Subject: Frame for our 5 inch FPV quads

Hello,

We run flying schools and hire out FPV quadcopters. Beginners crash them daily, and we also sell the frame as a kit. We need a bare frame for 5 inch (127 mm) propellers, 224 mm motor to motor across the diagonal, 3,000 a year. It should be a middle-priced product.

We supply everything that goes on it. The motors bolt on with M3 screws on 16 to 19 mm circles and pull up to 17 N each. Boards have 30.5 mm square M3 or 20 mm square M2 patterns. The camera is 20 mm wide with M2 side screws, and pilots want any tilt from level to 40 degrees. The digital video unit is 44 x 38 x 14.5 mm and needs cushioning. It has two antennas with 4.5 mm stems and 11.5 mm heads. The receiver has a T antenna with 4 mm limbs. A 200 g battery rides on top and sees 10 g.

The propellers must clear each other and everything else. At full thrust a motor should lift no more than 1 mm against the body, or the quad is hard to tune. The frame with its fasteners may weigh 145 g at most. Without propellers it must fit a case pocket of 260 x 250 x 75 mm.

Arms will break. Our field staff must be able to change one with a single hex key and leave the boards in place, and we want to stock as few kinds of spare as possible. A 2 m drop onto grass should cost an arm at worst.

The maker is a small machining and plastics shop. It has no carbon-fibre sheet among its materials, and its printers take only rigid plastics.

Regards,
Fleet manager

---

**Room between the propellers**

The tightest spot is at the video unit, 38 mm across, which has to lie between two 127 mm discs. On a square layout each motor sits 112 × sin 45° = 79.2 mm from the centre line, so the discs come in to 15.7 mm. Half the unit is 19 mm, so in plan it would lie under the blades. I turn the diagonals to 52 degrees from the long axis. The motors then sit at 69.0 mm lengthwise and 88.3 mm across, and the discs stop 24.8 mm from the centre line. They clear each other by 11 mm lengthwise and 50 mm across. At 50 degrees the discs would stop at 22.3 mm and pass the filled video cage by only about 1.8 mm, or 0.5 mm with 5.1 inch blades.

That leaves a narrow body. From nose to tail it carries the camera, the boards, the video unit and the antennas, with the battery on the roof.

**An arm that comes out alone**

A one-piece cross would need the fewest screws, but one broken arm would scrap it and bring all the boards out. Two long arms crossing under the boards have the same fault. I use four separate arms. Their roots butt in pairs on the centre line, ahead of and behind the boards.

Each root lies between the 2.5 mm bottom plate and a 2 mm clamp plate that spans both arms of the pair. Two M3 screws come up from below. One ends in a press nut in the clamp plate, the other in a standoff that carries the top plate. To change an arm, both its screws come out and its neighbour's two are slackened by half a turn. The neighbour keeps the clamp plate in place while the arm is drawn out. Only one arm of each pair may be out at a time.

The screws also locate the arm. They are 12.4 mm apart and the motor is about 83 mm away, so play is multiplied. With ordinary 3.2 mm holes in plate and arm, the motor could swing 0.4 / 12.4 × 83 = 2.7 mm either way, before the neighbour's root stops it. With 3.05 mm holes it is 0.7 mm. A 0.3 mm lead-in helps the screws to enter.

The arm's outline isn't symmetrical, but turned over it fits the other side. I chamfer both faces alike, so one spare serves all four corners.

Now the arm's section. The clamp ends 74 mm from the motor, so 17 N gives 1,260 N mm there. The shank is 12 mm wide and 5 mm thick at that point, with a modulus of about 49 mm³ after its chamfers, which makes 26 MPa. Phenolic laminate, the stiff, light sheet that this shop can rout, bears roughly 100 MPa in bending. The plates feel about 17 × 92 / 18 = 87 N from the root's leverage, which is little for two M3 screws.

Stiffness is another matter. With a mean width of 11 mm, I = 11 × 5³ / 12 = 115 mm⁴. In phenolic, at 8.5 GPa, the motor would lift 17 × 74³ / (3 × 8,500 × 115) = 2.4 mm, against the 1 mm allowed. A 7 mm arm would lift 0.9 mm, but it would add about 16 g over the four and use up the mass limit, and it would make the body 2 mm taller. Carbon laminate at 55 GPa lifts 17 × 74³ / (3 × 55,000 × 115) = 0.4 mm at 5 mm thick. The arms of every frame are therefore carbon, and so are the bottom and clamp plates that hold them. An outside shop cuts them, which makes them dearer, and they are about 9 g heavier than in phenolic, 6 g of it in the arms.

**Heights, from the screws up**

The short arm screws are M3 x 12. They pass 9.5 mm of plates and arm, then the nut, and end 2.5 mm above the clamp plate. At the rear the video unit lies over them. I give it a floor 3.2 mm high, which leaves 0.7 mm over the tips. A soft bay of 14.2 mm and a 0.6 mm roof bring the total to 18 mm, and that sets the short standoffs. With the arm and the clamp plate it makes 25 mm for the long standoffs at nose and tail.

The top plate is 2.5 mm thick. The battery's 20 N in the middle of the 62 mm between standoffs gives 310 N mm. Between the lightening windows about 12 mm of width is left, so the stress is near 25 MPa. A silicone pad keeps the battery from sliding under its strap, which isn't part of the frame.

Four M3 x 22 screws carry boards of the 30.5 mm pattern and have 17 mm left above their nuts. Boards of the 20 mm pattern need M2 screws, which aren't part of the frame. Both hole patterns are repeated 61.5 mm further back.

**A camera held without brackets**

Screwed brackets would add parts and could loosen. Two upright 2.5 mm plates stand 20.1 mm apart instead. A lower tab on each passes the bottom plate and stands in a slot of the nose bumper, and an upper tab sits in a blind pocket of the top plate. The plates stand 0.05 mm taller than the standoffs, so the nose screws clamp them. A pivot hole and an arc slot give 60 degrees of tilt. The bottom plate is notched for the camera's lower rear edge.

The 2 mm bumpers under nose and tail stand about 1 mm proud of the bottom plate's edge and scrape before it does.

**Soft parts**

A rigid holder can't grip an antenna or fold under it, and this shop can't print soft plastic. I mould three holders in TPU; at 3,000 of each a year I expect the moulds to be worth having. Each is smaller than what it grips. The cage's bay is 0.3 mm under the video unit's size in every direction. The antenna vee has slit stalks, so an antenna is pressed in from the side and no plug has to be threaded through. The receiver holder has two tongues that fold up when they touch the ground. On the tail standoffs the three pile up to 25.4 mm, and the top plate squeezes them into 25.

The laminate parts are routed from sheet, which needs no tooling, the carbon ones by the outside shop. The standoffs are turned in 6061 aluminium. The pad and the foam feet are die cut. Screws, press nuts and stack nuts are bought.

The motor leads run along the arms, whose rims are chamfered where wires cross. The clamp plates, which they pass on the way to the boards, still have sharp edges and must get a chamfer too. Carbon conducts, as phenolic does not, so a lead chafed through on it can short the battery. Leads must be sleeved or taped where they touch the arms, the clamp plates or the bottom plate, and the solder joints under the boards must stay clear of the plate. The battery lead comes out beside the boards, and the camera cable passes them on its way to the video unit.

**Putting it together**

Press nuts go into the clamp plates and stack screws into the bottom plate. The long arm screws then stand up through the bottom plate, and the arms and clamp plates drop over them. Short standoffs, short screws, bumpers and long standoffs follow, all with threadlocker. The receiver holder, vee and cage are pushed down over the standoffs, then the camera plates and the top plate go on. The pad and feet are stuck on last. Reaching the video unit means taking out eight top screws.

**Against the brief**

- Diagonal of 224 mm, motor circles, board patterns, camera width: met.
- Propeller clearance: met at rest for true 127 mm blades, by about 4.3 mm at the filled cage and 4.4 mm at the top plate's nose, with the arms squared up. Blades of 5.1 inches leave about 3.0 mm, and a ban won't keep them off hired quads. At full thrust the arm's end tilts inward by 17 × 74² / (2 × 55,000 × 115) = 0.0074 rad, which brings blades 20 mm above it about 0.15 mm closer to the body. The give of the plates at the root adds to that, so clearance at full thrust is to be tested. A blade that strikes the cage can shatter or bring the quad down on someone.
- Tilt to 40 degrees: met. The slot gives 60, but I estimate that a tall camera meets the top plate from about 45.
- Video unit and antennas: they fit by size. The vee has 4.1 mm bores for the 4.5 mm stems and 11 mm sockets for the 11.5 mm heads, and the receiver holder has 3.6 mm eyes for the 4 mm limbs. Grip and cushioning are to be tested.
- Thrust and battery loads: the arm and the top plate are strong enough, at 26 and 25 MPa. The clamp plates and the bottom plate, which bend under the arms' leverage, are to be tested.
- Lift of 1 mm at full thrust: to be tested. The carbon arm alone lifts 0.4 mm, which leaves 0.6 mm for the give of the plates at the root. That is to be measured before any are hired out. With 40 g at the tip and the root held rigidly, the arm rings near 170 Hz. A phenolic one would ring near 67 Hz, low enough to trouble the flight controller.
- Mass: met, about 138 g against 145.
- Case: met for the bare frame, about 230 x 224 x 65 mm over the antenna holder. With battery and antennas fitted it is to be tested.
- Arm change: every screw of the frame takes a 2 mm key, the boards stay in, and there is one kind of arm. The motors' own screws must take the same key. That one key is enough isn't shown yet: the long arm screws are threadlocked into round standoffs, which only the top screws, and at the rear the soft cage's grip, keep from turning. This is to be tried, and if a standoff turns, it needs a shape that locks it in the clamp plate.
- Drop of 2 m: to be tested. A carbon arm is several times stronger than a phenolic one, so a bottom or clamp plate of phenolic would be likely to break before it; these are carbon too. The top plate, camera plates and bumpers are phenolic, and the drop must show whether they outlast the arm.
- Middle price: not costed, and the carbon parts make the frame dearer. Before release the outside shop's cutting and the three moulds must be priced, and the buyer asked what the frame may cost.

design.py (build123d, millimetres) builds the pieces and their assembly, and ends with product, the parts list, where each made piece names the folder of its shop programs. Its other words: bodies: what moves as one, the first standing still; joins: how the copies of a body hold; joints: a tree, each at 0 in the pose drawn; order: each copy with the way it comes from, and how far; show: about six seconds of the product at work; carries: the load of its use; yearly: how many are made in a year; spec: the ratings, loads, sizes and flows of such a product.

FILE: design.py
"""Frame kit of a 5 inch FPV quadcopter, 224 mm, for a digital HD video unit. The nose points to -x."""
import math

from build123d import *


# ---- Plates and heights
ARM_T, PLATE_T, THIN_T = 5, 2.5, 2
ARM_CHAMFER, PLATE_CHAMFER = 0.5, 0.4
FOOT_L, FOOT_W, FOOT_T, FOOT_R, FOOT_INBOARD = 21, 9.5, 8, 1.5, 27.5
LONG_POST = 25
SHORT_POST = LONG_POST - ARM_T - THIN_T
Z_DECK = FOOT_T                      # top of the bottom plate, underside of the arms
Z_BELLY = Z_DECK - PLATE_T
Z_BUMPER = Z_BELLY - THIN_T
Z_CLAMP = Z_DECK + ARM_T
Z_NUT = Z_CLAMP + THIN_T
Z_ROOF = Z_DECK + LONG_POST
Z_TOP = Z_ROOF + PLATE_T
UNDERSIDE = Plane.XY.rotated((180, 0, 0))

# ---- Holes, each given on the +y side
M3, M3_PITCH, M3_HOLE, M2_HOLE, NUT_HOLE = 3, 0.5, 3.2, 2.2, 4.2
ROOT_HOLE, LEAD_IN = 3.05, 0.3       # the arm screws are the arms' dowels as well
SINK_D, SINK_RIM = 6, 0.2            # DIN 7991 M3 head
STACK, MINI_STACK, REAR_BAY_X = 30.5, 20, 61.5      # 30.5 x 30.5 M3 and 20 x 20 M2 board patterns
ROOT_INNER, ROOT_OUTER = (35.5, 10), (26.5, 18.5)   # the two screws of the rear arm; the front arm mirrors them
NOSE_POST, TAIL_POST = (-72.5, 16), (87, 9.5)
FRONT_POST, FRONT_NUT = (-ROOT_INNER[0], ROOT_INNER[1]), (-ROOT_OUTER[0], ROOT_OUTER[1])
REAR_POST, REAR_NUT = ROOT_OUTER, ROOT_INNER

# ---- Arm: x runs out from the motor's centre. Outlines are corners (x, y, radius)
WHEELBASE, MOTOR_ANGLE, ARM_ANGLE = 224, 52, 62.5
MOTOR = (WHEELBASE / 2 * math.cos(math.radians(MOTOR_ANGLE)), WHEELBASE / 2 * math.sin(math.radians(MOTOR_ANGLE)))
MOTOR_BORE, MOTOR_PCD, MOTOR_SLOT_W = 8, (16, 19), 3.1      # 2207 / 2306 motor base: M3 on 16 to 19 mm
ARM_HEAD = [(-13.6, 4.8, 9), (-7.6, 11.3, 2), (-3.2, 10.4, 2), (-1.3, 8.3, 2), (1.9, 8.3, 2), (3.8, 10.5, 2),
            (8.6, 11.3, 2), (11, 8.8, 3), (21.5, 5.9, 22), (27.6, 0, 2.5)]
ARM_WINDOW = [(8.9, 0, 1.2), (13, 3.9, 1.5), (22, 0, 0.9)]
ROOT_BACK, ROOT_FRONT, ROOT_GAP = 39.8, 30.8, 0.1           # roots butt on the centre line
SHANK_BACK, SHANK_FRONT = (ROOT_BACK, 19.2), (29.4, 25.1)
ROOT_LOBE = [(20.1, 20.1, 4.2), (ROOT_FRONT, 5.5, 3)]       # of the roots and the clamp plates, concentric with the outer screw
CLAMP_TIP = (29.9, 24.8, 1)

# ---- Camera plates: x as in the frame, y up from the deck
CAMERA_W, CAMERA_PLAY = 20, 0.1      # HD camera, 20 mm wide, M2 side screws
CAMERA_Y = (CAMERA_W + CAMERA_PLAY + PLATE_T) / 2
CAMERA_NIP, STEP_PLAY = 0.05, 0.05   # the plates stand proud of the standoffs, so that the nose screws clamp them
CAMERA_SHOULDER = LONG_POST + CAMERA_NIP
CAMERA_PIVOT, TILT_R, TILT_FROM, TILT_RANGE = (-81.3, 11), 6, 30, 60
CAMERA_SWING = 13.2                  # room round the pivot for the camera's rear lower edge
TOP_NOSE_X = -81.5                   # the plates' raised noses butt against the top plate here
CAMERA_STEP_X = TOP_NOSE_X - STEP_PLAY
CAMERA_NOSE = [(CAMERA_STEP_X, 27.4, 0), (-96, 26.3, 14.8), (-97.6, 12.2, 0.8), (-86.5, 6.2, 1.5), (-86.2, 0, 0)]
CAMERA_BACK = [(-70.3, 0, 0), (-70.3, 15, 6), (-64, 20.5, 2), (-64, CAMERA_SHOULDER, 0)]
TAB_X, TAB_L, LOW_TAB_H = -79, 7, 4.4                       # passes the deck and stands in a slot of the nose bumper
TOP_TAB_X, TOP_TAB_L, TOP_TAB_H, POCKET_DEPTH = -71, 6, 1.3, 1.5        # in a blind pocket of the top plate
TAB_PLAY, RELIEF_R = 0.2, 0.9        # the tabs keep the sheet's own thickness
TAB_SLOT_W = PLATE_T + TAB_PLAY
TAB_SLOT_Y = CAMERA_Y + TAB_PLAY / 2                        # the camera's screws draw the plates onto the slots' inner flanks
POCKET_OVER = TAB_SLOT_W + TAB_PLAY                         # the pocket's round ends lie clear of the square tab

# ---- Bottom plate
SWING_X = CAMERA_PIVOT[0] + math.sqrt(CAMERA_SWING ** 2 - CAMERA_PIVOT[1] ** 2)
BUMPER_FLOAT = 0.25                  # the tabs pass the deck wherever the nose bumper sits on its screws
SWING_Y, REBATE_X, REBATE_Y = CAMERA_Y - PLATE_T / 2, -84, TAB_SLOT_Y + TAB_SLOT_W / 2 + BUMPER_FLOAT
CAMERA_NOTCH = [(SWING_X, REBATE_Y, 1.5), (REBATE_X, REBATE_Y, 1.5), (REBATE_X, SWING_Y, 0.8)]      # for the tilted camera and the tabs
BOTTOM_NOSE = [*CAMERA_NOTCH, (-87.5, SWING_Y, 1.2), (-86.8, 16.3, 7), (-79, 19.3, 12), (-71.3, 19.9, 3), (-66.5, 15.3, 3)]
BOTTOM_WAIST = [(41, 16.8, 2), (39.5, 19.5, 2), (29, 25.8, 3), (19, 19.3, 4), (12.5, 19, 2), (10.3, 17, 2)]
BOTTOM_TAIL = [(48, 18.2, 3), (54.5, 11.7, 4), (68.5, 11.3, 4), (76.3, 19.2, 3), (81.5, 14.7, 2), (90.3, 12.6, 2),
               (92, 7, 1.5), (88.5, 0, 4)]
BOTTOM_WINDOWS = [[(-69.7, 1.6, 1.2), (-60, 1.6, 1.2), (-62.1, 8.8, 1.5), (-68.7, 8.6, 1.5)],
                  [(-57.2, 1.6, 1.2), (-41.6, 1.6, 1), (-46.8, 9.8, 2), (-59, 9.1, 1)],
                  [(43.5, 1.6, 1.2), (55.5, 1.6, 1.2), (58.3, 7.4, 1), (45.5, 7.4, 1.5)],
                  [(58.8, 1.6, 1), (67, 1.6, 1.2), (67, 7.2, 1.5), (60.8, 7.2, 2)]]
STACK_WINDOW = [(24.6, 3.8, 1.5), (20.2, 10.3, 2), (9, 5.7, 1.5), (12.4, 1.4, 2)]
TAIL_WINDOW = [(70, 0, 3), (72, 5.8, 2), (83, 5.3, 2)]
STRAP_SLOT_L, STRAP_SLOT_W, STRAP_SLOT_Y = 9.2, 2.4, 6.3

# ---- Bumpers, inner edges
NOSE_BUMPER = [(-80.2, 0, 8), (-83, 6, 4), (-89, 7.5, 1.5), (-88.2, 17, 8), (-79, 20.3, 12), (-70.8, 21, 3), (-66, 15.6, 2),
               (-70.5, 10, 3)]
TAIL_BUMPER = [(83, 6, 3), (82.6, 15.5, 1.5), (90.3, 14, 2), (93, 7, 2), (89.7, 0, 4)]

# ---- Top plate
CAMERA_NOTCH_Y = 10.3                                       # the tilted camera's top corner swings through the notch
TOP_OUTLINE = [(-72.6, CAMERA_NOTCH_Y, 8), (TOP_NOSE_X, CAMERA_NOTCH_Y, 0.6), (TOP_NOSE_X, 14.5, 5), (-76.5, 19.4, 9), (-70, 20.7, 3), (-65, 14.9, 4),
               (-41, 14.9, 3), (-39, 16.1, 2), (-31.5, 15.4, 2), (-29.3, 13.2, 2), (-6, 13.2, 3), (-4, 14, 3), (4, 14, 3), (6, 13.2, 3),
               (18.7, 13.2, 2), (23.8, 22.8, 2), (30.3, 21.2, 3), (35.3, 13.2, 2), (69.5, 10.2, 5), (77.3, 15.6, 3), (90.6, 12.4, 3),
               (93.4, 7.1, 1), (85.3, 6.2, 1.5), (81.5, 0, 1.5)]
NOSE_WINDOW = [(-71.6, 6.3, 1.2), (-63, 7.9, 2), (-60.2, 5.9, 1), (-65, 1.7, 2), (-69.2, 2.5, 2)]
CROSS_WINDOW = [(-44.3, 7.9, 1.5), (-41.3, 7.9, 1.5), (-38.6, 0, 2)]
VENT_X, VENT_Y, VENT_PITCH, VENT_L, VENT_W, VENT_LEAN = -57.1, 11.1, 6, 3.8, 2.4, 20
TRUSS_IN, TRUSS_OUT, TRUSS_R = 1.5, 9.5, 1                  # triangular windows, mirrored both ways
TRUSS = [[(TRUSS_IN, TRUSS_IN), (12.3, TRUSS_IN), (TRUSS_IN, 10.6)],
         [(5.9, TRUSS_OUT), (14.4, 2.1), (24.3, TRUSS_OUT)],
         [(17.8, TRUSS_IN), (36, TRUSS_IN), (28.2, 9.6)]]
LEAD_WINDOW = [(39.6, 0, 1.5), (43, 6, 1.5), (64.6, 4.2, 2), (66.6, 0, 3)]
SMA_X, SMA_D, TIE_Y, TIE_L, TIE_W = 74.6, 8, 6, 3.8, 2.2

# ---- Standoffs
POST_D, WAIST_D, KNURL_L, POST_CHAMFER = 6, 4.6, 4.2, 0.3   # diamond knurl on both ends
THREAD_L, TAP_DRILL_L = 8.5, 10

# ---- Screws and nuts
TOP_SCREW_L, POST_SCREW_L, NUT_SCREW_L, END_SCREW_L, STACK_SCREW_L = 8, 16, 12, 10, 22
BAY_SCREW_L = NUT_SCREW_L            # right through the rear press nuts, under the video unit
BUTTON_D, BUTTON_H, BUTTON_RIM, BUTTON_FLAT, BUTTON_R = 5.7, 1.65, 0.25, 2.6, 3
KEY_FLATS, KEY_DEPTH, TIP_CHAMFER = 2, 1.1, 0.35
PRESS_NUT_D, PRESS_NUT_H, PRESS_NUT_SHANK, PRESS_NUT_GRIP = 6.2, 2, 1.9, 0.08         # its teeth, 4.7 across, cut their own splines and aren't drawn
STACK_NUT_D, STACK_NUT_H = 6, 2.5

# ---- Soft holders, drawn unstretched: each is smaller than what it grips
DRAFT = 1                            # moulded, as the shop's printers take no soft filament
SLEEVE_D, SLEEVE_BORE = 9, POST_D - 0.2
RIB_D, RIB_ARC, RIBS = WAIST_D - 0.2, 24, 3                 # ribs in the vee's sleeves grip the standoffs' waists
TAIL_SQUEEZE = 0.4                   # the top plate presses cage, vee and receiver holder together by this much

UNIT, UNIT_GRIP = (44, 38, 14.5), 0.3                       # HD video unit
BAY_L, BAY_W, BAY_H = (size - UNIT_GRIP for size in UNIT)
BAY_X = 30.7                                                # flats on the front eyes cushion the unit from the standoffs
BAY_END = BAY_X + BAY_L
CAGE_X, CAGE_END, CAGE_H, CAGE_RAIL_Y = 31.7, 76, SHORT_POST, 16.5
CAGE_FOOT_Y, CAGE_TOP_Y = 21, 20.2                          # the walls lean in, away from the rear propellers' 127 mm discs
CAGE_FLOOR = Z_BELLY + BAY_SCREW_L - Z_NUT + 0.7            # the floor bars carry the unit clear of the screws in the rear press nuts
CAGE_ROOF = CAGE_H - CAGE_FLOOR - BAY_H
CAGE_PILLAR, CAGE_SILL, CAGE_LINTEL, CAGE_BAR_W, EAR_D, EAR_H = 6.3, 5, 3.2, 4.8, 9.7, 4
CAGE_FLOOR_BARS, CAGE_BEND_X, CAGE_BEND, CAGE_TAIL_W, CAGE_KNEE_Y = (43, 67.4), 78, 35, 8.8, 13.5
CAGE_CORNER_R, CAGE_BLEND = 2, 1.2

RX_T, RX_BAR_W, TONGUE_W = 2.4, 4, 4.4
TONGUE_OUT = TAIL_POST[1] + SLEEVE_D / 2
EYE, EYE_D = (16, -3.5), 7.2                                # from the tail standoffs and the deck
EYE_BORE = 3.6                                              # for the 4 mm limbs of a T antenna
TONGUE = [(0, 0, 0), (9, 0, 5), (13.6, -6, 0), (*EYE, 0), (19.4, -3, 0), (17.4, RX_T, 3.5), (0, RX_T, 0)]

SLEEVE_H = LONG_POST - RX_T - CAGE_LINTEL + TAIL_SQUEEZE
VEE_APEX = (-5.9, 10.1)                                     # from the foot of the sleeves
STALKS = [(46, 38), (-11, 34)]                              # rise in degrees, length to the head
FORK_RISE = sum(rise for rise, _ in STALKS) / 2
STALK, HEAD = (7.4, 11.6, 1.2), (15, 15.5, 3)               # sections: width, height, cut corner
STEM_BORE, SOCKET = 4.1, (11, 11, 2.5)                      # for antennas with a stem of 4.5 and a head of 11.5
THROAT_L, THROAT_BEND = 8, 20        # each bore turns outward in the web, so that the two stems leave it one above the other
FLARE_L, HEAD_L, SOCKET_L, HEAD_SLIT = 4.5, 11.5, 10.5, 6
MOUTH_NOTCH_W, MOUTH_NOTCH_L = 9, 2.5
STEM_SLIT = 2.8                      # the heads' slits run on down the stalks, for the mould's cores
GUSSET_L, GUSSET_T = 17, 4

# ---- Battery pad
PAD_T, PLUG, PLUG_D, PLUG_GAP = 1, (36.5, 10.2), 6, 0.15
PAD_OUTLINE = [(-17.3, 0, 1), (-27.2, 8.4, 2.5), (-26.4, 13.1, 2.2), (-6, 13.1, 3), (-4, 13.8, 3), (4, 13.8, 3), (6, 13.1, 3), (36, 13, 5),
               (61.3, 10.7, 2), (60.5, 4.7, 1), (43, 6.1, 1.5), (39.5, 0, 1.5)]


def pair(*spots):
    """Each spot and its image across the centre line."""
    return [(x, side * y) for x, y in spots for side in (1, -1)]


def square(pitch, x=0):
    return pair((x - pitch / 2, pitch / 2), (x + pitch / 2, pitch / 2))


def flipped(corners, sx=1, sy=1):
    return [(sx * x, sy * y, r) for x, y, r in corners]


def whole(half):
    """The corners of one side, and back along the other."""
    return half + flipped([c for c in reversed(half) if c[1]], sy=-1)


def outline(corners):
    """A flat shape from its corners, each rounded to its own radius."""
    with BuildSketch() as shape:
        with BuildLine():
            FilletPolyline([c[:2] for c in corners], radius=[c[2] for c in corners], close=True)
        make_face()
    face = shape.face()
    return face if face.normal_at().Z > 0 else -face


def on_arm(x, y, r=0):
    """A corner of the frame in the coordinates of the rear +y arm."""
    v = Vector(x - MOTOR[0], y - MOTOR[1]).rotate(Axis.Z, -ARM_ANGLE)
    return v.X, v.Y, r


def truss(front_bay=True):
    windows = [[(sx * x, sy * y, TRUSS_R) for x, y in corners] for corners in TRUSS for sx in (1, -1) for sy in (1, -1)]
    return [outline(w) for w in windows if front_bay or w[0][0] > -TRUSS[-1][0][0]]


def rims(part):
    """The outer edges of both faces of a plate."""
    faces = part.faces().filter_by(Plane.XY).sort_by(Axis.Z)
    return faces[0].outer_wire().edges() + faces[-1].outer_wire().edges()


def make_arm():
    root = [(*SHANK_BACK, 3), (ROOT_BACK, ROOT_GAP / 2, 1), (ROOT_FRONT, ROOT_GAP / 2, 1), *reversed(ROOT_LOBE), (*SHANK_FRONT, 1.5)]
    with BuildPart() as arm:
        extrude(outline(whole(ARM_HEAD) + [on_arm(*c) for c in root]), ARM_T)
        chamfer(rims(arm), ARM_CHAMFER)
        with BuildSketch():
            Circle(MOTOR_BORE / 2)
            with PolarLocations(sum(MOTOR_PCD) / 4, 4, start_angle=45):
                SlotCenterToCenter((MOTOR_PCD[1] - MOTOR_PCD[0]) / 2, MOTOR_SLOT_W)
            add(outline(whole(ARM_WINDOW)))
        extrude(amount=ARM_T, mode=Mode.SUBTRACT)
        with Locations([on_arm(*spot)[:2] for spot in (ROOT_INNER, ROOT_OUTER)]), Locations(Plane.XY.offset(ARM_T), UNDERSIDE):
            CounterSinkHole(ROOT_HOLE / 2, ROOT_HOLE / 2 + LEAD_IN, counter_sink_angle=90)
    return arm.part


def make_bottom_plate():
    half = BOTTOM_NOSE + flipped(BOTTOM_WAIST, sx=-1) + BOTTOM_WAIST[::-1] + BOTTOM_TAIL
    with BuildPart() as plate:
        extrude(outline(whole(half)), PLATE_T)
        chamfer(rims(plate), PLATE_CHAMFER)
        with BuildSketch():
            for corners in BOTTOM_WINDOWS + [STACK_WINDOW, flipped(STACK_WINDOW, sx=-1)]:
                add([outline(corners), outline(flipped(corners, sy=-1))])
            add(outline(whole(TAIL_WINDOW)))
            with Locations(pair((0, STRAP_SLOT_Y))):
                SlotOverall(STRAP_SLOT_L, STRAP_SLOT_W)
            with Locations(pair(NOSE_POST, TAIL_POST) + square(STACK) + square(STACK, REAR_BAY_X)):
                Circle(M3_HOLE / 2)
            with Locations(square(MINI_STACK) + square(MINI_STACK, REAR_BAY_X)):
                Circle(M2_HOLE / 2)
        extrude(amount=PLATE_T, mode=Mode.SUBTRACT)
        with Locations(pair(FRONT_POST, FRONT_NUT, REAR_POST, REAR_NUT)), Locations(UNDERSIDE):
            CounterSinkHole(ROOT_HOLE / 2, ROOT_HOLE / 2 + LEAD_IN, counter_sink_angle=90)
    return plate.part


def make_top_plate():
    with BuildPart() as plate:
        extrude(outline(whole(TOP_OUTLINE)), PLATE_T)
        chamfer(rims(plate), PLATE_CHAMFER)
        with BuildSketch():
            add(truss())
            add([outline(NOSE_WINDOW), outline(flipped(NOSE_WINDOW, sy=-1)), outline(whole(CROSS_WINDOW)), outline(whole(LEAD_WINDOW))])
            for side in (1, -1):
                with Locations((VENT_X, side * VENT_Y)), GridLocations(VENT_PITCH, 0, 3, 1):
                    SlotOverall(VENT_L, VENT_W, rotation=90 + side * VENT_LEAN)
            with Locations((SMA_X, 0)):
                Circle(SMA_D / 2)
            with Locations(pair((SMA_X, TIE_Y))):
                SlotOverall(TIE_L, TIE_W)
        extrude(amount=PLATE_T, mode=Mode.SUBTRACT)
        with BuildSketch():          # blind pockets for the camera plates' tabs
            with Locations(pair((TOP_TAB_X, TAB_SLOT_Y))):
                SlotOverall(TOP_TAB_L + POCKET_OVER, TAB_SLOT_W)
        extrude(amount=POCKET_DEPTH, mode=Mode.SUBTRACT)
        with Locations(Plane.XY.offset(PLATE_T)), Locations(pair(NOSE_POST, FRONT_POST, REAR_POST, TAIL_POST)):
            CounterSinkHole(M3_HOLE / 2, SINK_D / 2, counter_sink_angle=90)
    return plate.part


def make_camera_plate():
    low = [(TAB_X - TAB_L / 2, 0), (TAB_X - TAB_L / 2, -LOW_TAB_H), (TAB_X + TAB_L / 2, -LOW_TAB_H), (TAB_X + TAB_L / 2, 0)]
    top = [(TOP_TAB_X + TOP_TAB_L / 2, CAMERA_SHOULDER), (TOP_TAB_X + TOP_TAB_L / 2, LONG_POST + TOP_TAB_H),
           (TOP_TAB_X - TOP_TAB_L / 2, LONG_POST + TOP_TAB_H), (TOP_TAB_X - TOP_TAB_L / 2, CAMERA_SHOULDER), (CAMERA_STEP_X, CAMERA_SHOULDER)]
    reliefs = [(low[0][0] - RELIEF_R, 0), (low[3][0] + RELIEF_R, 0), (top[0][0] + RELIEF_R, CAMERA_SHOULDER),
               (top[3][0] - RELIEF_R, CAMERA_SHOULDER), (CAMERA_STEP_X + RELIEF_R, CAMERA_SHOULDER)]
    with BuildPart() as plate:
        with BuildSketch():
            add(outline(CAMERA_NOSE + [(*c, 0) for c in low] + CAMERA_BACK + [(*c, 0) for c in top]))
            with Locations(reliefs):         # cutter reliefs, so that the tabs go fully home
                Circle(RELIEF_R, mode=Mode.SUBTRACT)
            with Locations(CAMERA_PIVOT):
                Circle(M2_HOLE / 2, mode=Mode.SUBTRACT)
            with BuildLine(mode=Mode.PRIVATE):
                swing = CenterArc(CAMERA_PIVOT, TILT_R, TILT_FROM, TILT_RANGE)
            SlotArc(swing, M2_HOLE, mode=Mode.SUBTRACT)
        extrude(amount=PLATE_T)
    return plate.part


def clamp_plate(nut, post, sx):
    half = [(*SHANK_BACK, 2), CLAMP_TIP, *ROOT_LOBE]
    with BuildPart() as plate:
        extrude(outline(flipped(whole(half), sx=sx)), THIN_T)
        with Locations(pair(nut)):           # seats of the M3 press nuts
            Hole(NUT_HOLE / 2)
        with Locations(pair(post)), Locations(UNDERSIDE):
            CounterSinkHole(M3_HOLE / 2, M3_HOLE / 2 + LEAD_IN, counter_sink_angle=90)
    return plate.part


def make_front_clamp_plate():
    return clamp_plate(FRONT_NUT, FRONT_POST, -1)


def make_rear_clamp_plate():
    return clamp_plate(REAR_NUT, REAR_POST, 1)


def bumper(half, post):
    with BuildPart() as plate:
        extrude(outline(whole(half)), THIN_T)
        with Locations(pair(post)):
            Hole(M3_HOLE / 2)
    return plate.part


def make_nose_bumper():
    with BuildPart() as plate:
        add(bumper(NOSE_BUMPER, NOSE_POST))
        with BuildSketch():          # square-ended slots for the camera plates' tabs, with cutter reliefs
            with Locations(pair((TAB_X, TAB_SLOT_Y))):
                Rectangle(TAB_L + TAB_PLAY, TAB_SLOT_W)
                with GridLocations(TAB_L + TAB_PLAY - 2 * RELIEF_R, TAB_SLOT_W, 2, 2):
                    Circle(RELIEF_R)
        extrude(amount=THIN_T, mode=Mode.SUBTRACT)
    return plate.part


def make_tail_bumper():
    return bumper(TAIL_BUMPER, TAIL_POST)


def standoff(length):
    """Knurled at both ends, waisted between. The short one is tapped through."""
    r, waist, slope = POST_D / 2, WAIST_D / 2, (POST_D - WAIST_D) / 2
    end = [(0, 0), (r - POST_CHAMFER, 0), (r, POST_CHAMFER), (r, KNURL_L), (waist, KNURL_L + slope)]
    with BuildPart() as post:
        with BuildSketch(Plane.XZ):
            Polygon(*end, *[(x, length - z) for x, z in reversed(end)], align=None)
        revolve(axis=Axis.Z)
        with Locations(Plane.XY.offset(length), UNDERSIDE):
            Hole(M3 / 2, TAP_DRILL_L)
    return post.part


def make_long_standoff():
    return standoff(LONG_POST)


def make_short_standoff():
    return standoff(SHORT_POST)


def lean(length, angle=DRAFT):
    return length * math.tan(math.radians(angle))


def make_video_cage():
    """The front eyes are spread to let the video unit in, and close behind it. The cage then goes down over the four rear
    standoffs, and is shut in between the rear clamp plate, the vee's sleeves and the top plate."""
    front, middle, slant = REAR_POST[0], (CAGE_X + CAGE_END) / 2, lean(CAGE_H)
    across = Vector(0, CAGE_TAIL_W / 2).rotate(Axis.Z, -CAGE_BEND)
    rail = [(front, CAGE_TOP_Y), (CAGE_BEND_X, CAGE_TOP_Y), Vector(TAIL_POST) + across, Vector(TAIL_POST) - across,
            (BAY_END, CAGE_KNEE_Y), (BAY_END, CAGE_RAIL_Y), (front, CAGE_RAIL_Y)]
    with BuildPart() as cage:
        with BuildSketch(Plane.YZ.offset(CAGE_X)):      # side wall; what the bay leaves of its rear end stops the unit
            Polygon((CAGE_RAIL_Y + slant, 0), (CAGE_FOOT_Y, 0), (CAGE_TOP_Y, CAGE_H), (CAGE_RAIL_Y, CAGE_H), align=None)
        extrude(amount=CAGE_END - CAGE_X)
        fillet(cage.faces().sort_by(Axis.X)[-1].edges().sort_by(Axis.Y)[-1], CAGE_CORNER_R)
        with BuildSketch(Plane.XZ):
            with Locations((middle, CAGE_SILL)):
                Rectangle(CAGE_END - CAGE_X - 2 * CAGE_PILLAR, CAGE_H - CAGE_SILL - CAGE_LINTEL, align=(Align.CENTER, Align.MIN))
        extrude(amount=-CAGE_FOOT_Y, mode=Mode.SUBTRACT)
        with BuildSketch(Plane.XY.offset(CAGE_H)):      # top rail and tail eye
            Polygon(*reversed(rail), align=None)
            with Locations(TAIL_POST):
                Circle(SLEEVE_D / 2)
        extrude(amount=-CAGE_LINTEL)
        with BuildSketch(Plane.XY.offset(CAGE_H)):      # front eye
            with Locations(REAR_POST):
                Circle(EAR_D / 2)
        extrude(amount=-EAR_H)
        with BuildSketch(Plane.XY.offset(CAGE_H - CAGE_ROOF)):      # the unit's bay
            with Locations((BAY_X + BAY_L / 2, 0)):
                Rectangle(BAY_L, BAY_W)
        extrude(amount=-CAGE_H, mode=Mode.SUBTRACT)
        with Locations(REAR_POST, TAIL_POST):
            Hole(SLEEVE_BORE / 2)
        mirror(about=Plane.XZ)
        with Locations([(x, 0, CAGE_FLOOR / 2) for x in CAGE_FLOOR_BARS]):
            Box(CAGE_BAR_W, BAY_W, CAGE_FLOOR)
        with Locations((middle, 0, CAGE_H - CAGE_ROOF / 2)):
            Box(CAGE_BAR_W, 2 * CAGE_RAIL_Y, CAGE_ROOF)
        fillet([e for e in cage.edges().filter_by(Axis.Z) if abs(e.center().X - middle) < CAGE_BAR_W], CAGE_BLEND)
    return cage.part


def octagon(plane, width, height, corner):
    """An oblong with cut corners. Its top and bottom fall away from the parting by the draft."""
    side, top = width / 2, height / 2
    half = [(0, -top), (side - corner, lean(side - corner) - top), (side, corner - top), (side, top - corner), (side - corner, top - lean(side - corner))]
    with BuildSketch(plane) as section:
        Polygon(*half, *[(-x, -y) for x, y in half], align=None)
    return section.sketch


def stalk_plane(rise):
    """Across a stalk at the vee's apex, with y toward the outside of the fork."""
    outward = 1 if rise > FORK_RISE else -1
    return Plane((VEE_APEX[0], 0, VEE_APEX[1]), x_dir=(0, outward, 0), z_dir=Vector(1, 0, 0).rotate(Axis.Y, -rise))


def antenna_room(rise, length, reach=HEAD[1]):
    """Bore, throat, socket and slit of one stalk, up to the mitre where the two bores meet. The slit goes out to that reach."""
    apex, to_floor = stalk_plane(rise), length + FLARE_L + HEAD_L - SOCKET_L
    stations = [(0, STEM_SLIT), (length, STEM_SLIT), (to_floor, HEAD_SLIT), (to_floor + SOCKET_L, HEAD_SLIT)]
    with BuildPart() as room:
        for along, width in stations:
            with BuildSketch(apex.offset(along)):
                Polygon((width / 2, 0), (width / 2 + lean(reach), reach), (-width / 2 - lean(reach), reach), (-width / 2, 0), align=None)
        loft(ruled=True)
        with BuildSketch(apex):
            Circle(STEM_BORE / 2)
        extrude(amount=to_floor)
        with BuildSketch(apex.offset(THROAT_L) * Rotation(THROAT_BEND, 0, 0)):
            Circle(STEM_BORE / 2)
        extrude(amount=-THROAT_L)
        extrude(octagon(apex.offset(to_floor), *SOCKET), SOCKET_L)
        split(bisect_by=Plane(apex.origin, z_dir=Vector(0, 0, 1).rotate(Axis.Y, -FORK_RISE)), keep=Keep.TOP if rise > FORK_RISE else Keep.BOTTOM)
    return room.part


def sleeve_rib():
    """Follows the waist of a tail standoff, with a ramp at each end that rides over the knurl."""
    low, high, ramp = KNURL_L - RX_T, LONG_POST - KNURL_L - RX_T, (POST_D - RIB_D) / 2
    with BuildPart() as rib:
        with BuildSketch(Plane.XZ):
            Polygon((POST_D / 2, low), (POST_D / 2, high), (RIB_D / 2, high - ramp), (RIB_D / 2, low + ramp), align=None)
        revolve(axis=Axis.Z, revolution_arc=RIB_ARC)
    return rib.part


def make_antenna_vee():
    """Two slit stalks. Each video antenna is pressed in from the side, with its plug ahead of the web, and is pinched at stem and head."""
    y, r = TAIL_POST[1], SLEEVE_D / 2
    touch = Vector(r, 0).rotate(Axis.Z, DRAFT) + Vector(0, y)
    web = touch.X + lean(touch.Y)
    with BuildPart() as vee:
        for rise, length in STALKS:
            neck = stalk_plane(rise).offset(length)
            stalk, head = octagon(neck, *STALK), octagon(neck.offset(FLARE_L), *HEAD)
            extrude(stalk, -length)
            loft([stalk, head])
            extrude(head, HEAD_L)
            mouth = neck.offset(FLARE_L + HEAD_L)
            with BuildSketch(Plane(mouth.origin, mouth.y_dir, mouth.x_dir)):       # notch across the mouth
                Polygon((-MOUTH_NOTCH_W / 2, 0), (0, -MOUTH_NOTCH_L), (MOUTH_NOTCH_W / 2, 0), align=None)
            extrude(amount=HEAD[0], both=True, mode=Mode.SUBTRACT)
        with BuildSketch(Plane.XZ):                      # gusset in the fork
            Polygon(VEE_APEX, *[Vector(VEE_APEX) + Vector(GUSSET_L, 0).rotate(Axis.Z, rise) for rise, _ in reversed(STALKS)], align=None)
        extrude(amount=GUSSET_T / 2, both=True)
        split(bisect_by=Plane((-web, 0, 0), z_dir=Vector(1, 0, 0).rotate(Axis.Z, -DRAFT)))
        split(bisect_by=Plane((-web, 0, 0), z_dir=Vector(1, 0, 0).rotate(Axis.Z, DRAFT)))
        with BuildSketch():                              # both sleeves, and the web between them
            with BuildLine():
                Polyline((-touch.X, touch.Y), (-web, 0), (-touch.X, -touch.Y))
                ThreePointArc((-touch.X, touch.Y), (0, y + r), touch)
                Polyline(touch, (web, 0), (touch.X, -touch.Y))
                ThreePointArc((-touch.X, -touch.Y), (0, -y - r), (touch.X, -touch.Y))
            make_face()
        extrude(amount=SLEEVE_H, dir=(0, 0, 1))
        with Locations(pair((0, y))):
            Hole(SLEEVE_BORE / 2)
        for side in (1, -1):
            with Locations((0, side * y)), PolarLocations(0, RIBS, start_angle=side * 90 - RIB_ARC / 2):
                add(sleeve_rib())
        for stalk in STALKS:
            add(antenna_room(*stalk), mode=Mode.SUBTRACT)
    return vee.part


def make_receiver_holder():
    """Two tongues that bend apart to take a T antenna in their eyes, and fold up when they meet the ground."""
    with BuildPart() as holder:
        with BuildSketch(Plane.XZ.offset(-TONGUE_OUT)):
            add(outline(TONGUE))
            with Locations(EYE):
                Circle(EYE_D / 2)
                Circle(EYE_BORE / 2, mode=Mode.SUBTRACT)
        extrude(amount=TONGUE_W)
        split(bisect_by=Plane((0, TONGUE_OUT - TONGUE_W, RX_T), z_dir=Vector(0, 1, 0).rotate(Axis.X, DRAFT)))
        mirror(about=Plane.XZ)
        with BuildSketch():
            Rectangle(RX_BAR_W, 2 * TAIL_POST[1])
            with Locations(pair((0, TAIL_POST[1]))):
                Circle(SLEEVE_D / 2)
        extrude(amount=RX_T)
        with Locations(pair((0, TAIL_POST[1]))):
            Hole(SLEEVE_BORE / 2)
    return holder.part


def make_battery_pad():
    with BuildPart() as pad:
        with BuildSketch():
            add(outline(whole(PAD_OUTLINE)))
            add(truss(front_bay=False), mode=Mode.SUBTRACT)
            with Locations(pair(PLUG)):
                Circle(PLUG_D / 2 + PLUG_GAP, mode=Mode.SUBTRACT)
        extrude(amount=PAD_T)
    return pad.part


def make_pad_plug():
    """A round cut in the pad that stays in place unless it is peeled out."""
    with BuildPart() as plug:
        with BuildSketch():
            Circle(PLUG_D / 2)
        extrude(amount=PAD_T)
    return plug.part


def make_foot():
    with BuildPart() as foot:
        with BuildSketch():
            RectangleRounded(FOOT_L, FOOT_W, FOOT_R)
        extrude(amount=FOOT_T)
    return foot.part


def screw(length, sunk=False):
    """M3 socket screw: DIN 7991 countersunk or ISO 7380 button head."""
    r, top = M3 / 2, 0 if sunk else BUTTON_H
    with BuildPart() as part:
        with BuildSketch(Plane.XZ):
            with BuildLine():
                shank = [(0, top), (0, -length), (r - TIP_CHAMFER, -length), (r, TIP_CHAMFER - length)]
                if sunk:
                    Polyline(*shank, (r, r - SINK_D / 2 - SINK_RIM), (SINK_D / 2, -SINK_RIM), (SINK_D / 2, 0), close=True)
                else:
                    Polyline((BUTTON_FLAT / 2, top), *shank, (r, 0), (BUTTON_D / 2, 0), (BUTTON_D / 2, BUTTON_RIM))
                    RadiusArc((BUTTON_D / 2, BUTTON_RIM), (BUTTON_FLAT / 2, top), -BUTTON_R)
            make_face()
        revolve(axis=Axis.Z)
        with BuildSketch(Plane.XY.offset(top)):
            RegularPolygon(KEY_FLATS / 2, 6, major_radius=False)
        extrude(amount=-KEY_DEPTH, mode=Mode.SUBTRACT)
    return part.part


def make_press_nut():
    with BuildPart() as nut:
        Cylinder(PRESS_NUT_D / 2, PRESS_NUT_H, align=(Align.CENTER, Align.CENTER, Align.MIN))
        chamfer(nut.edges().sort_by(Axis.Z)[-1], 0.2)
        Cylinder((NUT_HOLE + PRESS_NUT_GRIP) / 2, PRESS_NUT_SHANK, align=(Align.CENTER, Align.CENTER, Align.MAX))
        Hole(M3 / 2)
    return nut.part


def make_stack_nut():
    with BuildPart() as nut:
        Cylinder(STACK_NUT_D / 2, STACK_NUT_H, align=(Align.CENTER, Align.CENTER, Align.MIN))
        fillet(nut.edges().filter_by(GeomType.CIRCLE), 0.5)
        Hole(M3 / 2)
    return nut.part


CORNERS = {"front right": (-1, 1), "front left": (-1, -1), "rear right": (1, 1), "rear left": (1, -1)}


def arm_place(sx, sy, z, thickness):
    """At a motor's centre, pointing outward. The front right and rear left arms are turned over."""
    heading = math.degrees(math.atan2(sy * math.sin(math.radians(ARM_ANGLE)), sx * math.cos(math.radians(ARM_ANGLE))))
    place = Location((sx * MOTOR[0], sy * MOTOR[1], z), (0, 0, heading))
    return place if sx == sy else place * Location((0, 0, thickness), (180, 0, 0))


def from_below(spots, z):
    return [Location((x, y, z), (180, 0, 0)) for x, y in spots]


if __name__ == "__main__":
    arm, foot, camera_plate, plug = make_arm(), make_foot(), make_camera_plate(), make_pad_plug()
    long_standoff, short_standoff, press_nut, stack_nut = make_long_standoff(), make_short_standoff(), make_press_nut(), make_stack_nut()
    top_screw, post_screw, nut_screw = screw(TOP_SCREW_L, sunk=True), screw(POST_SCREW_L), screw(NUT_SCREW_L)
    bay_screw, end_screw, stack_screw = screw(BAY_SCREW_L), screw(END_SCREW_L), screw(STACK_SCREW_L)
    assembly = Compound(children=[
        Location((0, 0, Z_BELLY)) * make_bottom_plate(),  # Bottom plate-1
        *[arm_place(sx, sy, Z_DECK, ARM_T) * arm for sx, sy in CORNERS.values()],  # Arm
        Location((0, 0, Z_CLAMP)) * make_front_clamp_plate(),  # Front clamp plate-1
        Location((0, 0, Z_CLAMP)) * make_rear_clamp_plate(),  # Rear clamp plate-1
        Location((0, 0, Z_BUMPER)) * make_nose_bumper(),  # Nose bumper-1
        Location((0, 0, Z_BUMPER)) * make_tail_bumper(),  # Tail bumper-1
        *[Location((x, y, Z_DECK)) * long_standoff for x, y in pair(NOSE_POST, TAIL_POST)],  # Long standoff
        *[Location((x, y, Z_NUT)) * short_standoff for x, y in pair(FRONT_POST, REAR_POST)],  # Short standoff
        *[Location((0, y + PLATE_T / 2, Z_DECK), (90, 0, 0)) * camera_plate for y in (CAMERA_Y, -CAMERA_Y)],  # Camera plate
        Location((0, 0, Z_ROOF)) * make_top_plate(),  # Top plate-1
        Location((TAIL_POST[0], 0, Z_DECK)) * make_receiver_holder(),  # Receiver holder-1
        Location((TAIL_POST[0], 0, Z_DECK + RX_T)) * make_antenna_vee(),  # Antenna vee-1
        Location((0, 0, Z_NUT)) * make_video_cage(),  # Video cage-1
        Location((0, 0, Z_TOP)) * make_battery_pad(),  # Battery pad-1
        *[Location((x, y, Z_TOP)) * plug for x, y in pair(PLUG)],  # Pad plug
        *[arm_place(sx, sy, 0, FOOT_T) * Location((-FOOT_INBOARD, 0, 0)) * foot for sx, sy in CORNERS.values()],  # Foot
        *[Location((x, y, Z_NUT)) * press_nut for x, y in pair(FRONT_NUT, REAR_NUT)],  # Press nut
        *[Location((x, y, Z_TOP + SINK_RIM)) * top_screw for x, y in pair(NOSE_POST, FRONT_POST, REAR_POST, TAIL_POST)],  # Top screw
        *[place * post_screw for place in from_below(pair(FRONT_POST, REAR_POST), Z_BELLY)],  # Long arm screw
        *[place * nut_screw for place in from_below(pair(FRONT_NUT), Z_BELLY)],  # Short arm screw
        *[place * bay_screw for place in from_below(pair(REAR_NUT), Z_BELLY)],  # Bay arm screw
        *[place * end_screw for place in from_below(pair(NOSE_POST, TAIL_POST), Z_BUMPER)],  # Bumper screw
        *[place * stack_screw for place in from_below(square(STACK), Z_BELLY)],  # Stack screw
        *[Location((x, y, Z_DECK)) * stack_nut for x, y in square(STACK)],  # Stack nut
    ])


def copies(name, count):
    return [f"{name}-{k + 1}" for k in range(count)]


def thread(male, start, end):
    return {"male": male, "d": M3, "pitch": M3_PITCH, "from": [0, 0, start], "to": [0, 0, end]}


CARBON = "carbon fibre laminate"     # the arms and the plates that hold them, cut by an outside shop
PHENOLIC = "phenolic laminate"
SOFT = "TPU"                         # Shore 95 A
THRUST_N, BATTERY_N = 17, 20         # a 2207 motor's peak thrust; a 200 g battery at 10 g
ARM_DRAW, SLACKEN = 45, 180          # until the root is clear of the plates; half a turn
NUT_SCREWS = copies("Short arm screw", 2) + copies("Bay arm screw", 2)
GOLD = "gold"


def plate(folder):
    return {"folder": folder, "material": PHENOLIC, "finish": "#4a494c plastic"}


def carbon_plate(thickness):
    return {"bought": f"cut to drawing from {thickness} mm carbon fibre laminate", "material": CARBON, "finish": "#2a2a2d plastic"}


def holder(folder):
    return {"folder": folder, "material": SOFT, "finish": "#1e1e21 plastic"}


def arm_change():
    """Nothing moves in flight. To change an arm, its two screws are run out from below, its neighbour's two are slackened
    so that their common clamp plate lets go, and it is drawn out."""
    bodies, joints = {"frame": []}, []
    posts, nuts = pair(FRONT_POST, REAR_POST), pair(FRONT_NUT, REAR_NUT)
    for k, (corner, (sx, sy)) in enumerate(CORNERS.items()):
        neighbour, loosened = next(name for name, signs in CORNERS.items() if signs == (sx, -sy)), {}
        for kind, copy, length, spot in (("long", f"Long arm screw-{k + 1}", POST_SCREW_L, posts[k]),
                                         ("short", NUT_SCREWS[k], NUT_SCREW_L if sx < 0 else BAY_SCREW_L, nuts[k])):
            name, run_out = f"{corner} {kind} screw", 360 * (length - PLATE_T + 1) / M3_PITCH
            bodies[name] = [copy]
            loosened.update({name: run_out, f"{neighbour} {kind} screw": SLACKEN})
            joints.append({"name": name, "type": "screw", "on": "frame", "moves": name, "at": [*spot, Z_BELLY], "axis": [0, 0, -1],
                           "pitch": M3_PITCH, "range": [0, run_out], "comes_out": True, "lifted": True})
        name = f"{corner} arm"
        bodies[name] = [f"Arm-{k + 1}", f"Foot-{k + 1}"]
        joints.append({"name": name, "type": "slide", "on": "frame", "moves": name, "at": [*posts[k], Z_DECK + ARM_T / 2],
                       "axis": [sx * math.cos(math.radians(ARM_ANGLE)), sy * math.sin(math.radians(ARM_ANGLE)), 0],
                       "range": [0, ARM_DRAW], "after": loosened, "comes_out": True, "lifted": True})
    return bodies, joints


def change_over(*corners):
    """One arm of each clamp comes out and goes back, while its neighbour's screws keep the clamp plate in place."""
    arms = [joint for joint in JOINTS if joint["name"] in [f"{corner} arm" for corner in corners]]
    screws = {name: turns for arm in arms for name, turns in arm["after"].items()}
    drawn = {arm["name"]: ARM_DRAW for arm in arms}
    return [{"move": move, "seconds": 0.8} for move in (screws, drawn, dict.fromkeys(drawn, 0), dict.fromkeys(screws, 0))]


BODIES, JOINTS = arm_change()

product = {
    "name": "5 inch FPV quadcopter frame, 224 mm, HD",
    "yearly": 3000,
    "pieces": {
        "Bottom plate": carbon_plate(PLATE_T),
        "Top plate": plate("top_plate"),
        "Arm": carbon_plate(ARM_T),
        "Front clamp plate": carbon_plate(THIN_T),
        "Rear clamp plate": carbon_plate(THIN_T),
        "Nose bumper": plate("nose_bumper"),
        "Tail bumper": plate("tail_bumper"),
        "Camera plate": plate("camera_plate"),
        "Long standoff": {"folder": "long_standoff", "material": "aluminium 6061-T6", "finish": "#55545c anodised aluminium",
                          "threads": [thread(False, 0, THREAD_L), thread(False, LONG_POST, LONG_POST - THREAD_L)]},
        "Short standoff": {"folder": "short_standoff", "material": "aluminium 6061-T6", "finish": "#55545c anodised aluminium",
                           "threads": [thread(False, 0, SHORT_POST)]},
        "Receiver holder": holder("receiver_holder"),
        "Antenna vee": holder("antenna_vee"),
        "Video cage": holder("video_cage"),
        "Battery pad": {"folder": "battery_pad", "material": "silicone", "finish": "black rubber"},
        "Pad plug": {"folder": "pad_plug", "material": "silicone", "finish": "black rubber"},
        "Foot": {"folder": "foot", "material": "foam", "finish": "black rubber"},
        "Press nut": {"bought": "broaching press nut M3 for laminates, knurled shank", "material": "free-cutting steel 11SMnPb30", "finish": "zinc steel",
                      "threads": [thread(False, PRESS_NUT_H, -PRESS_NUT_SHANK)]},
        "Top screw": {"bought": f"DIN 7991 M3x{TOP_SCREW_L} countersunk socket screw 12.9", "material": "alloy steel 42CrMo4", "finish": GOLD,
                      "threads": [thread(True, (M3 - SINK_D) / 2 - SINK_RIM, -TOP_SCREW_L)]},
        "Long arm screw": {"bought": f"ISO7380 M3x{POST_SCREW_L}", "finish": GOLD},
        "Short arm screw": {"bought": f"ISO7380 M3x{NUT_SCREW_L}", "finish": GOLD},
        "Bay arm screw": {"bought": f"ISO7380 M3x{BAY_SCREW_L}", "finish": GOLD},
        "Bumper screw": {"bought": f"ISO7380 M3x{END_SCREW_L}", "finish": GOLD},
        "Stack screw": {"bought": f"ISO7380 M3x{STACK_SCREW_L}", "finish": "blackened steel"},
        "Stack nut": {"bought": f"round knurled nut M3, {STACK_NUT_D} x {STACK_NUT_H}", "material": "free-cutting steel 11SMnPb30", "finish": "blackened steel",
                      "threads": [thread(False, 0, STACK_NUT_H)]},
    },
    "bodies": BODIES,
    "joins": [*[[nut, "Front clamp plate-1" if k < 2 else "Rear clamp plate-1", "press"] for k, nut in enumerate(copies("Press nut", 4))],
              *[[piece, post, "press"] for piece in ("Receiver holder-1", "Antenna vee-1", "Video cage-1") for post in copies("Long standoff", 4)[2:]],
              *[["Video cage-1", post, "press"] for post in copies("Short standoff", 4)[2:]],
              *[[foot, arm, "glue"] for foot, arm in zip(copies("Foot", 4), copies("Arm", 4))],
              *[[pad, "Top plate-1", "glue"] for pad in ["Battery pad-1", *copies("Pad plug", 2)]]],
    "joints": JOINTS,      # the frame is rigid: these are the moves of a repair, made by hand
    "show": change_over("front left", "rear right") + change_over("rear left", "front right"),
    "order": [
        {"put": ["Bottom plate-1"]},
        {"put": copies("Stack screw", 4), "from": [0, 0, -1], "travel": 30},
        {"put": copies("Stack nut", 4), "from": [0, 0, 1], "travel": 30},
        # The long screws stand on the bench and pilot the arms and the clamp plates; each pair of roots butts square
        {"put": copies("Long arm screw", 4), "from": [0, 0, -1], "travel": 25},
        {"put": ["Arm-1", "Arm-3"], "from": [0, 0, 1], "travel": 30},
        {"put": ["Arm-2", "Arm-4"], "from": [0, 0, 1], "travel": 30},
        {"group": "front clamp", "steps": [{"put": ["Front clamp plate-1"]}, {"put": copies("Press nut", 4)[:2], "from": [0, 0, 1], "travel": 10}]},
        {"put": ["@front clamp"], "from": [0, 0, 1], "travel": 30},
        {"group": "rear clamp", "steps": [{"put": ["Rear clamp plate-1"]}, {"put": copies("Press nut", 4)[2:], "from": [0, 0, 1], "travel": 10}]},
        {"put": ["@rear clamp"], "from": [0, 0, 1], "travel": 30},
        {"put": copies("Short standoff", 4), "from": [0, 0, 1], "travel": 30},
        {"put": NUT_SCREWS, "from": [0, 0, -1], "travel": 20},
        {"put": ["Nose bumper-1", "Tail bumper-1"], "from": [0, 0, -1], "travel": 15},
        {"put": copies("Long standoff", 4), "from": [0, 0, 1], "travel": 30},
        {"put": copies("Bumper screw", 4), "from": [0, 0, -1], "travel": 20},
        {"put": ["Receiver holder-1"], "from": [0, 0, 1], "travel": 40},
        {"put": ["Antenna vee-1"], "from": [0, 0, 1], "travel": 40},
        {"put": ["Video cage-1"], "from": [0, 0, 1], "travel": 55},
        {"put": copies("Camera plate", 2), "from": [0, 0, 1], "travel": 35},
        {"put": ["Top plate-1"], "from": [0, 0, 1], "travel": 40},
        {"put": copies("Top screw", 8), "from": [0, 0, 1], "travel": 15},
        {"put": ["Battery pad-1"], "from": [0, 0, 1], "travel": 15},
        {"put": copies("Pad plug", 2), "from": [0, 0, 1], "travel": 15},
        {"put": copies("Foot", 4), "from": [0, 0, -1], "travel": 15},
    ],
    "carries": [{"on": ["Battery pad-1"], "newtons": BATTERY_N}],
    "spec": {"grams": 138.3, "mates": [["Bottom plate-1", f"holes {STACK}"], ["Bottom plate-1", f"holes {MINI_STACK}"]],
             "loads": [{"on": arm, "newtons": THRUST_N, "way": [0, 0, 1], "at": [sx * MOTOR[0], sy * MOTOR[1], Z_CLAMP]}
                       for arm, (sx, sy) in zip(copies("Arm", 4), CORNERS.values())]},
}
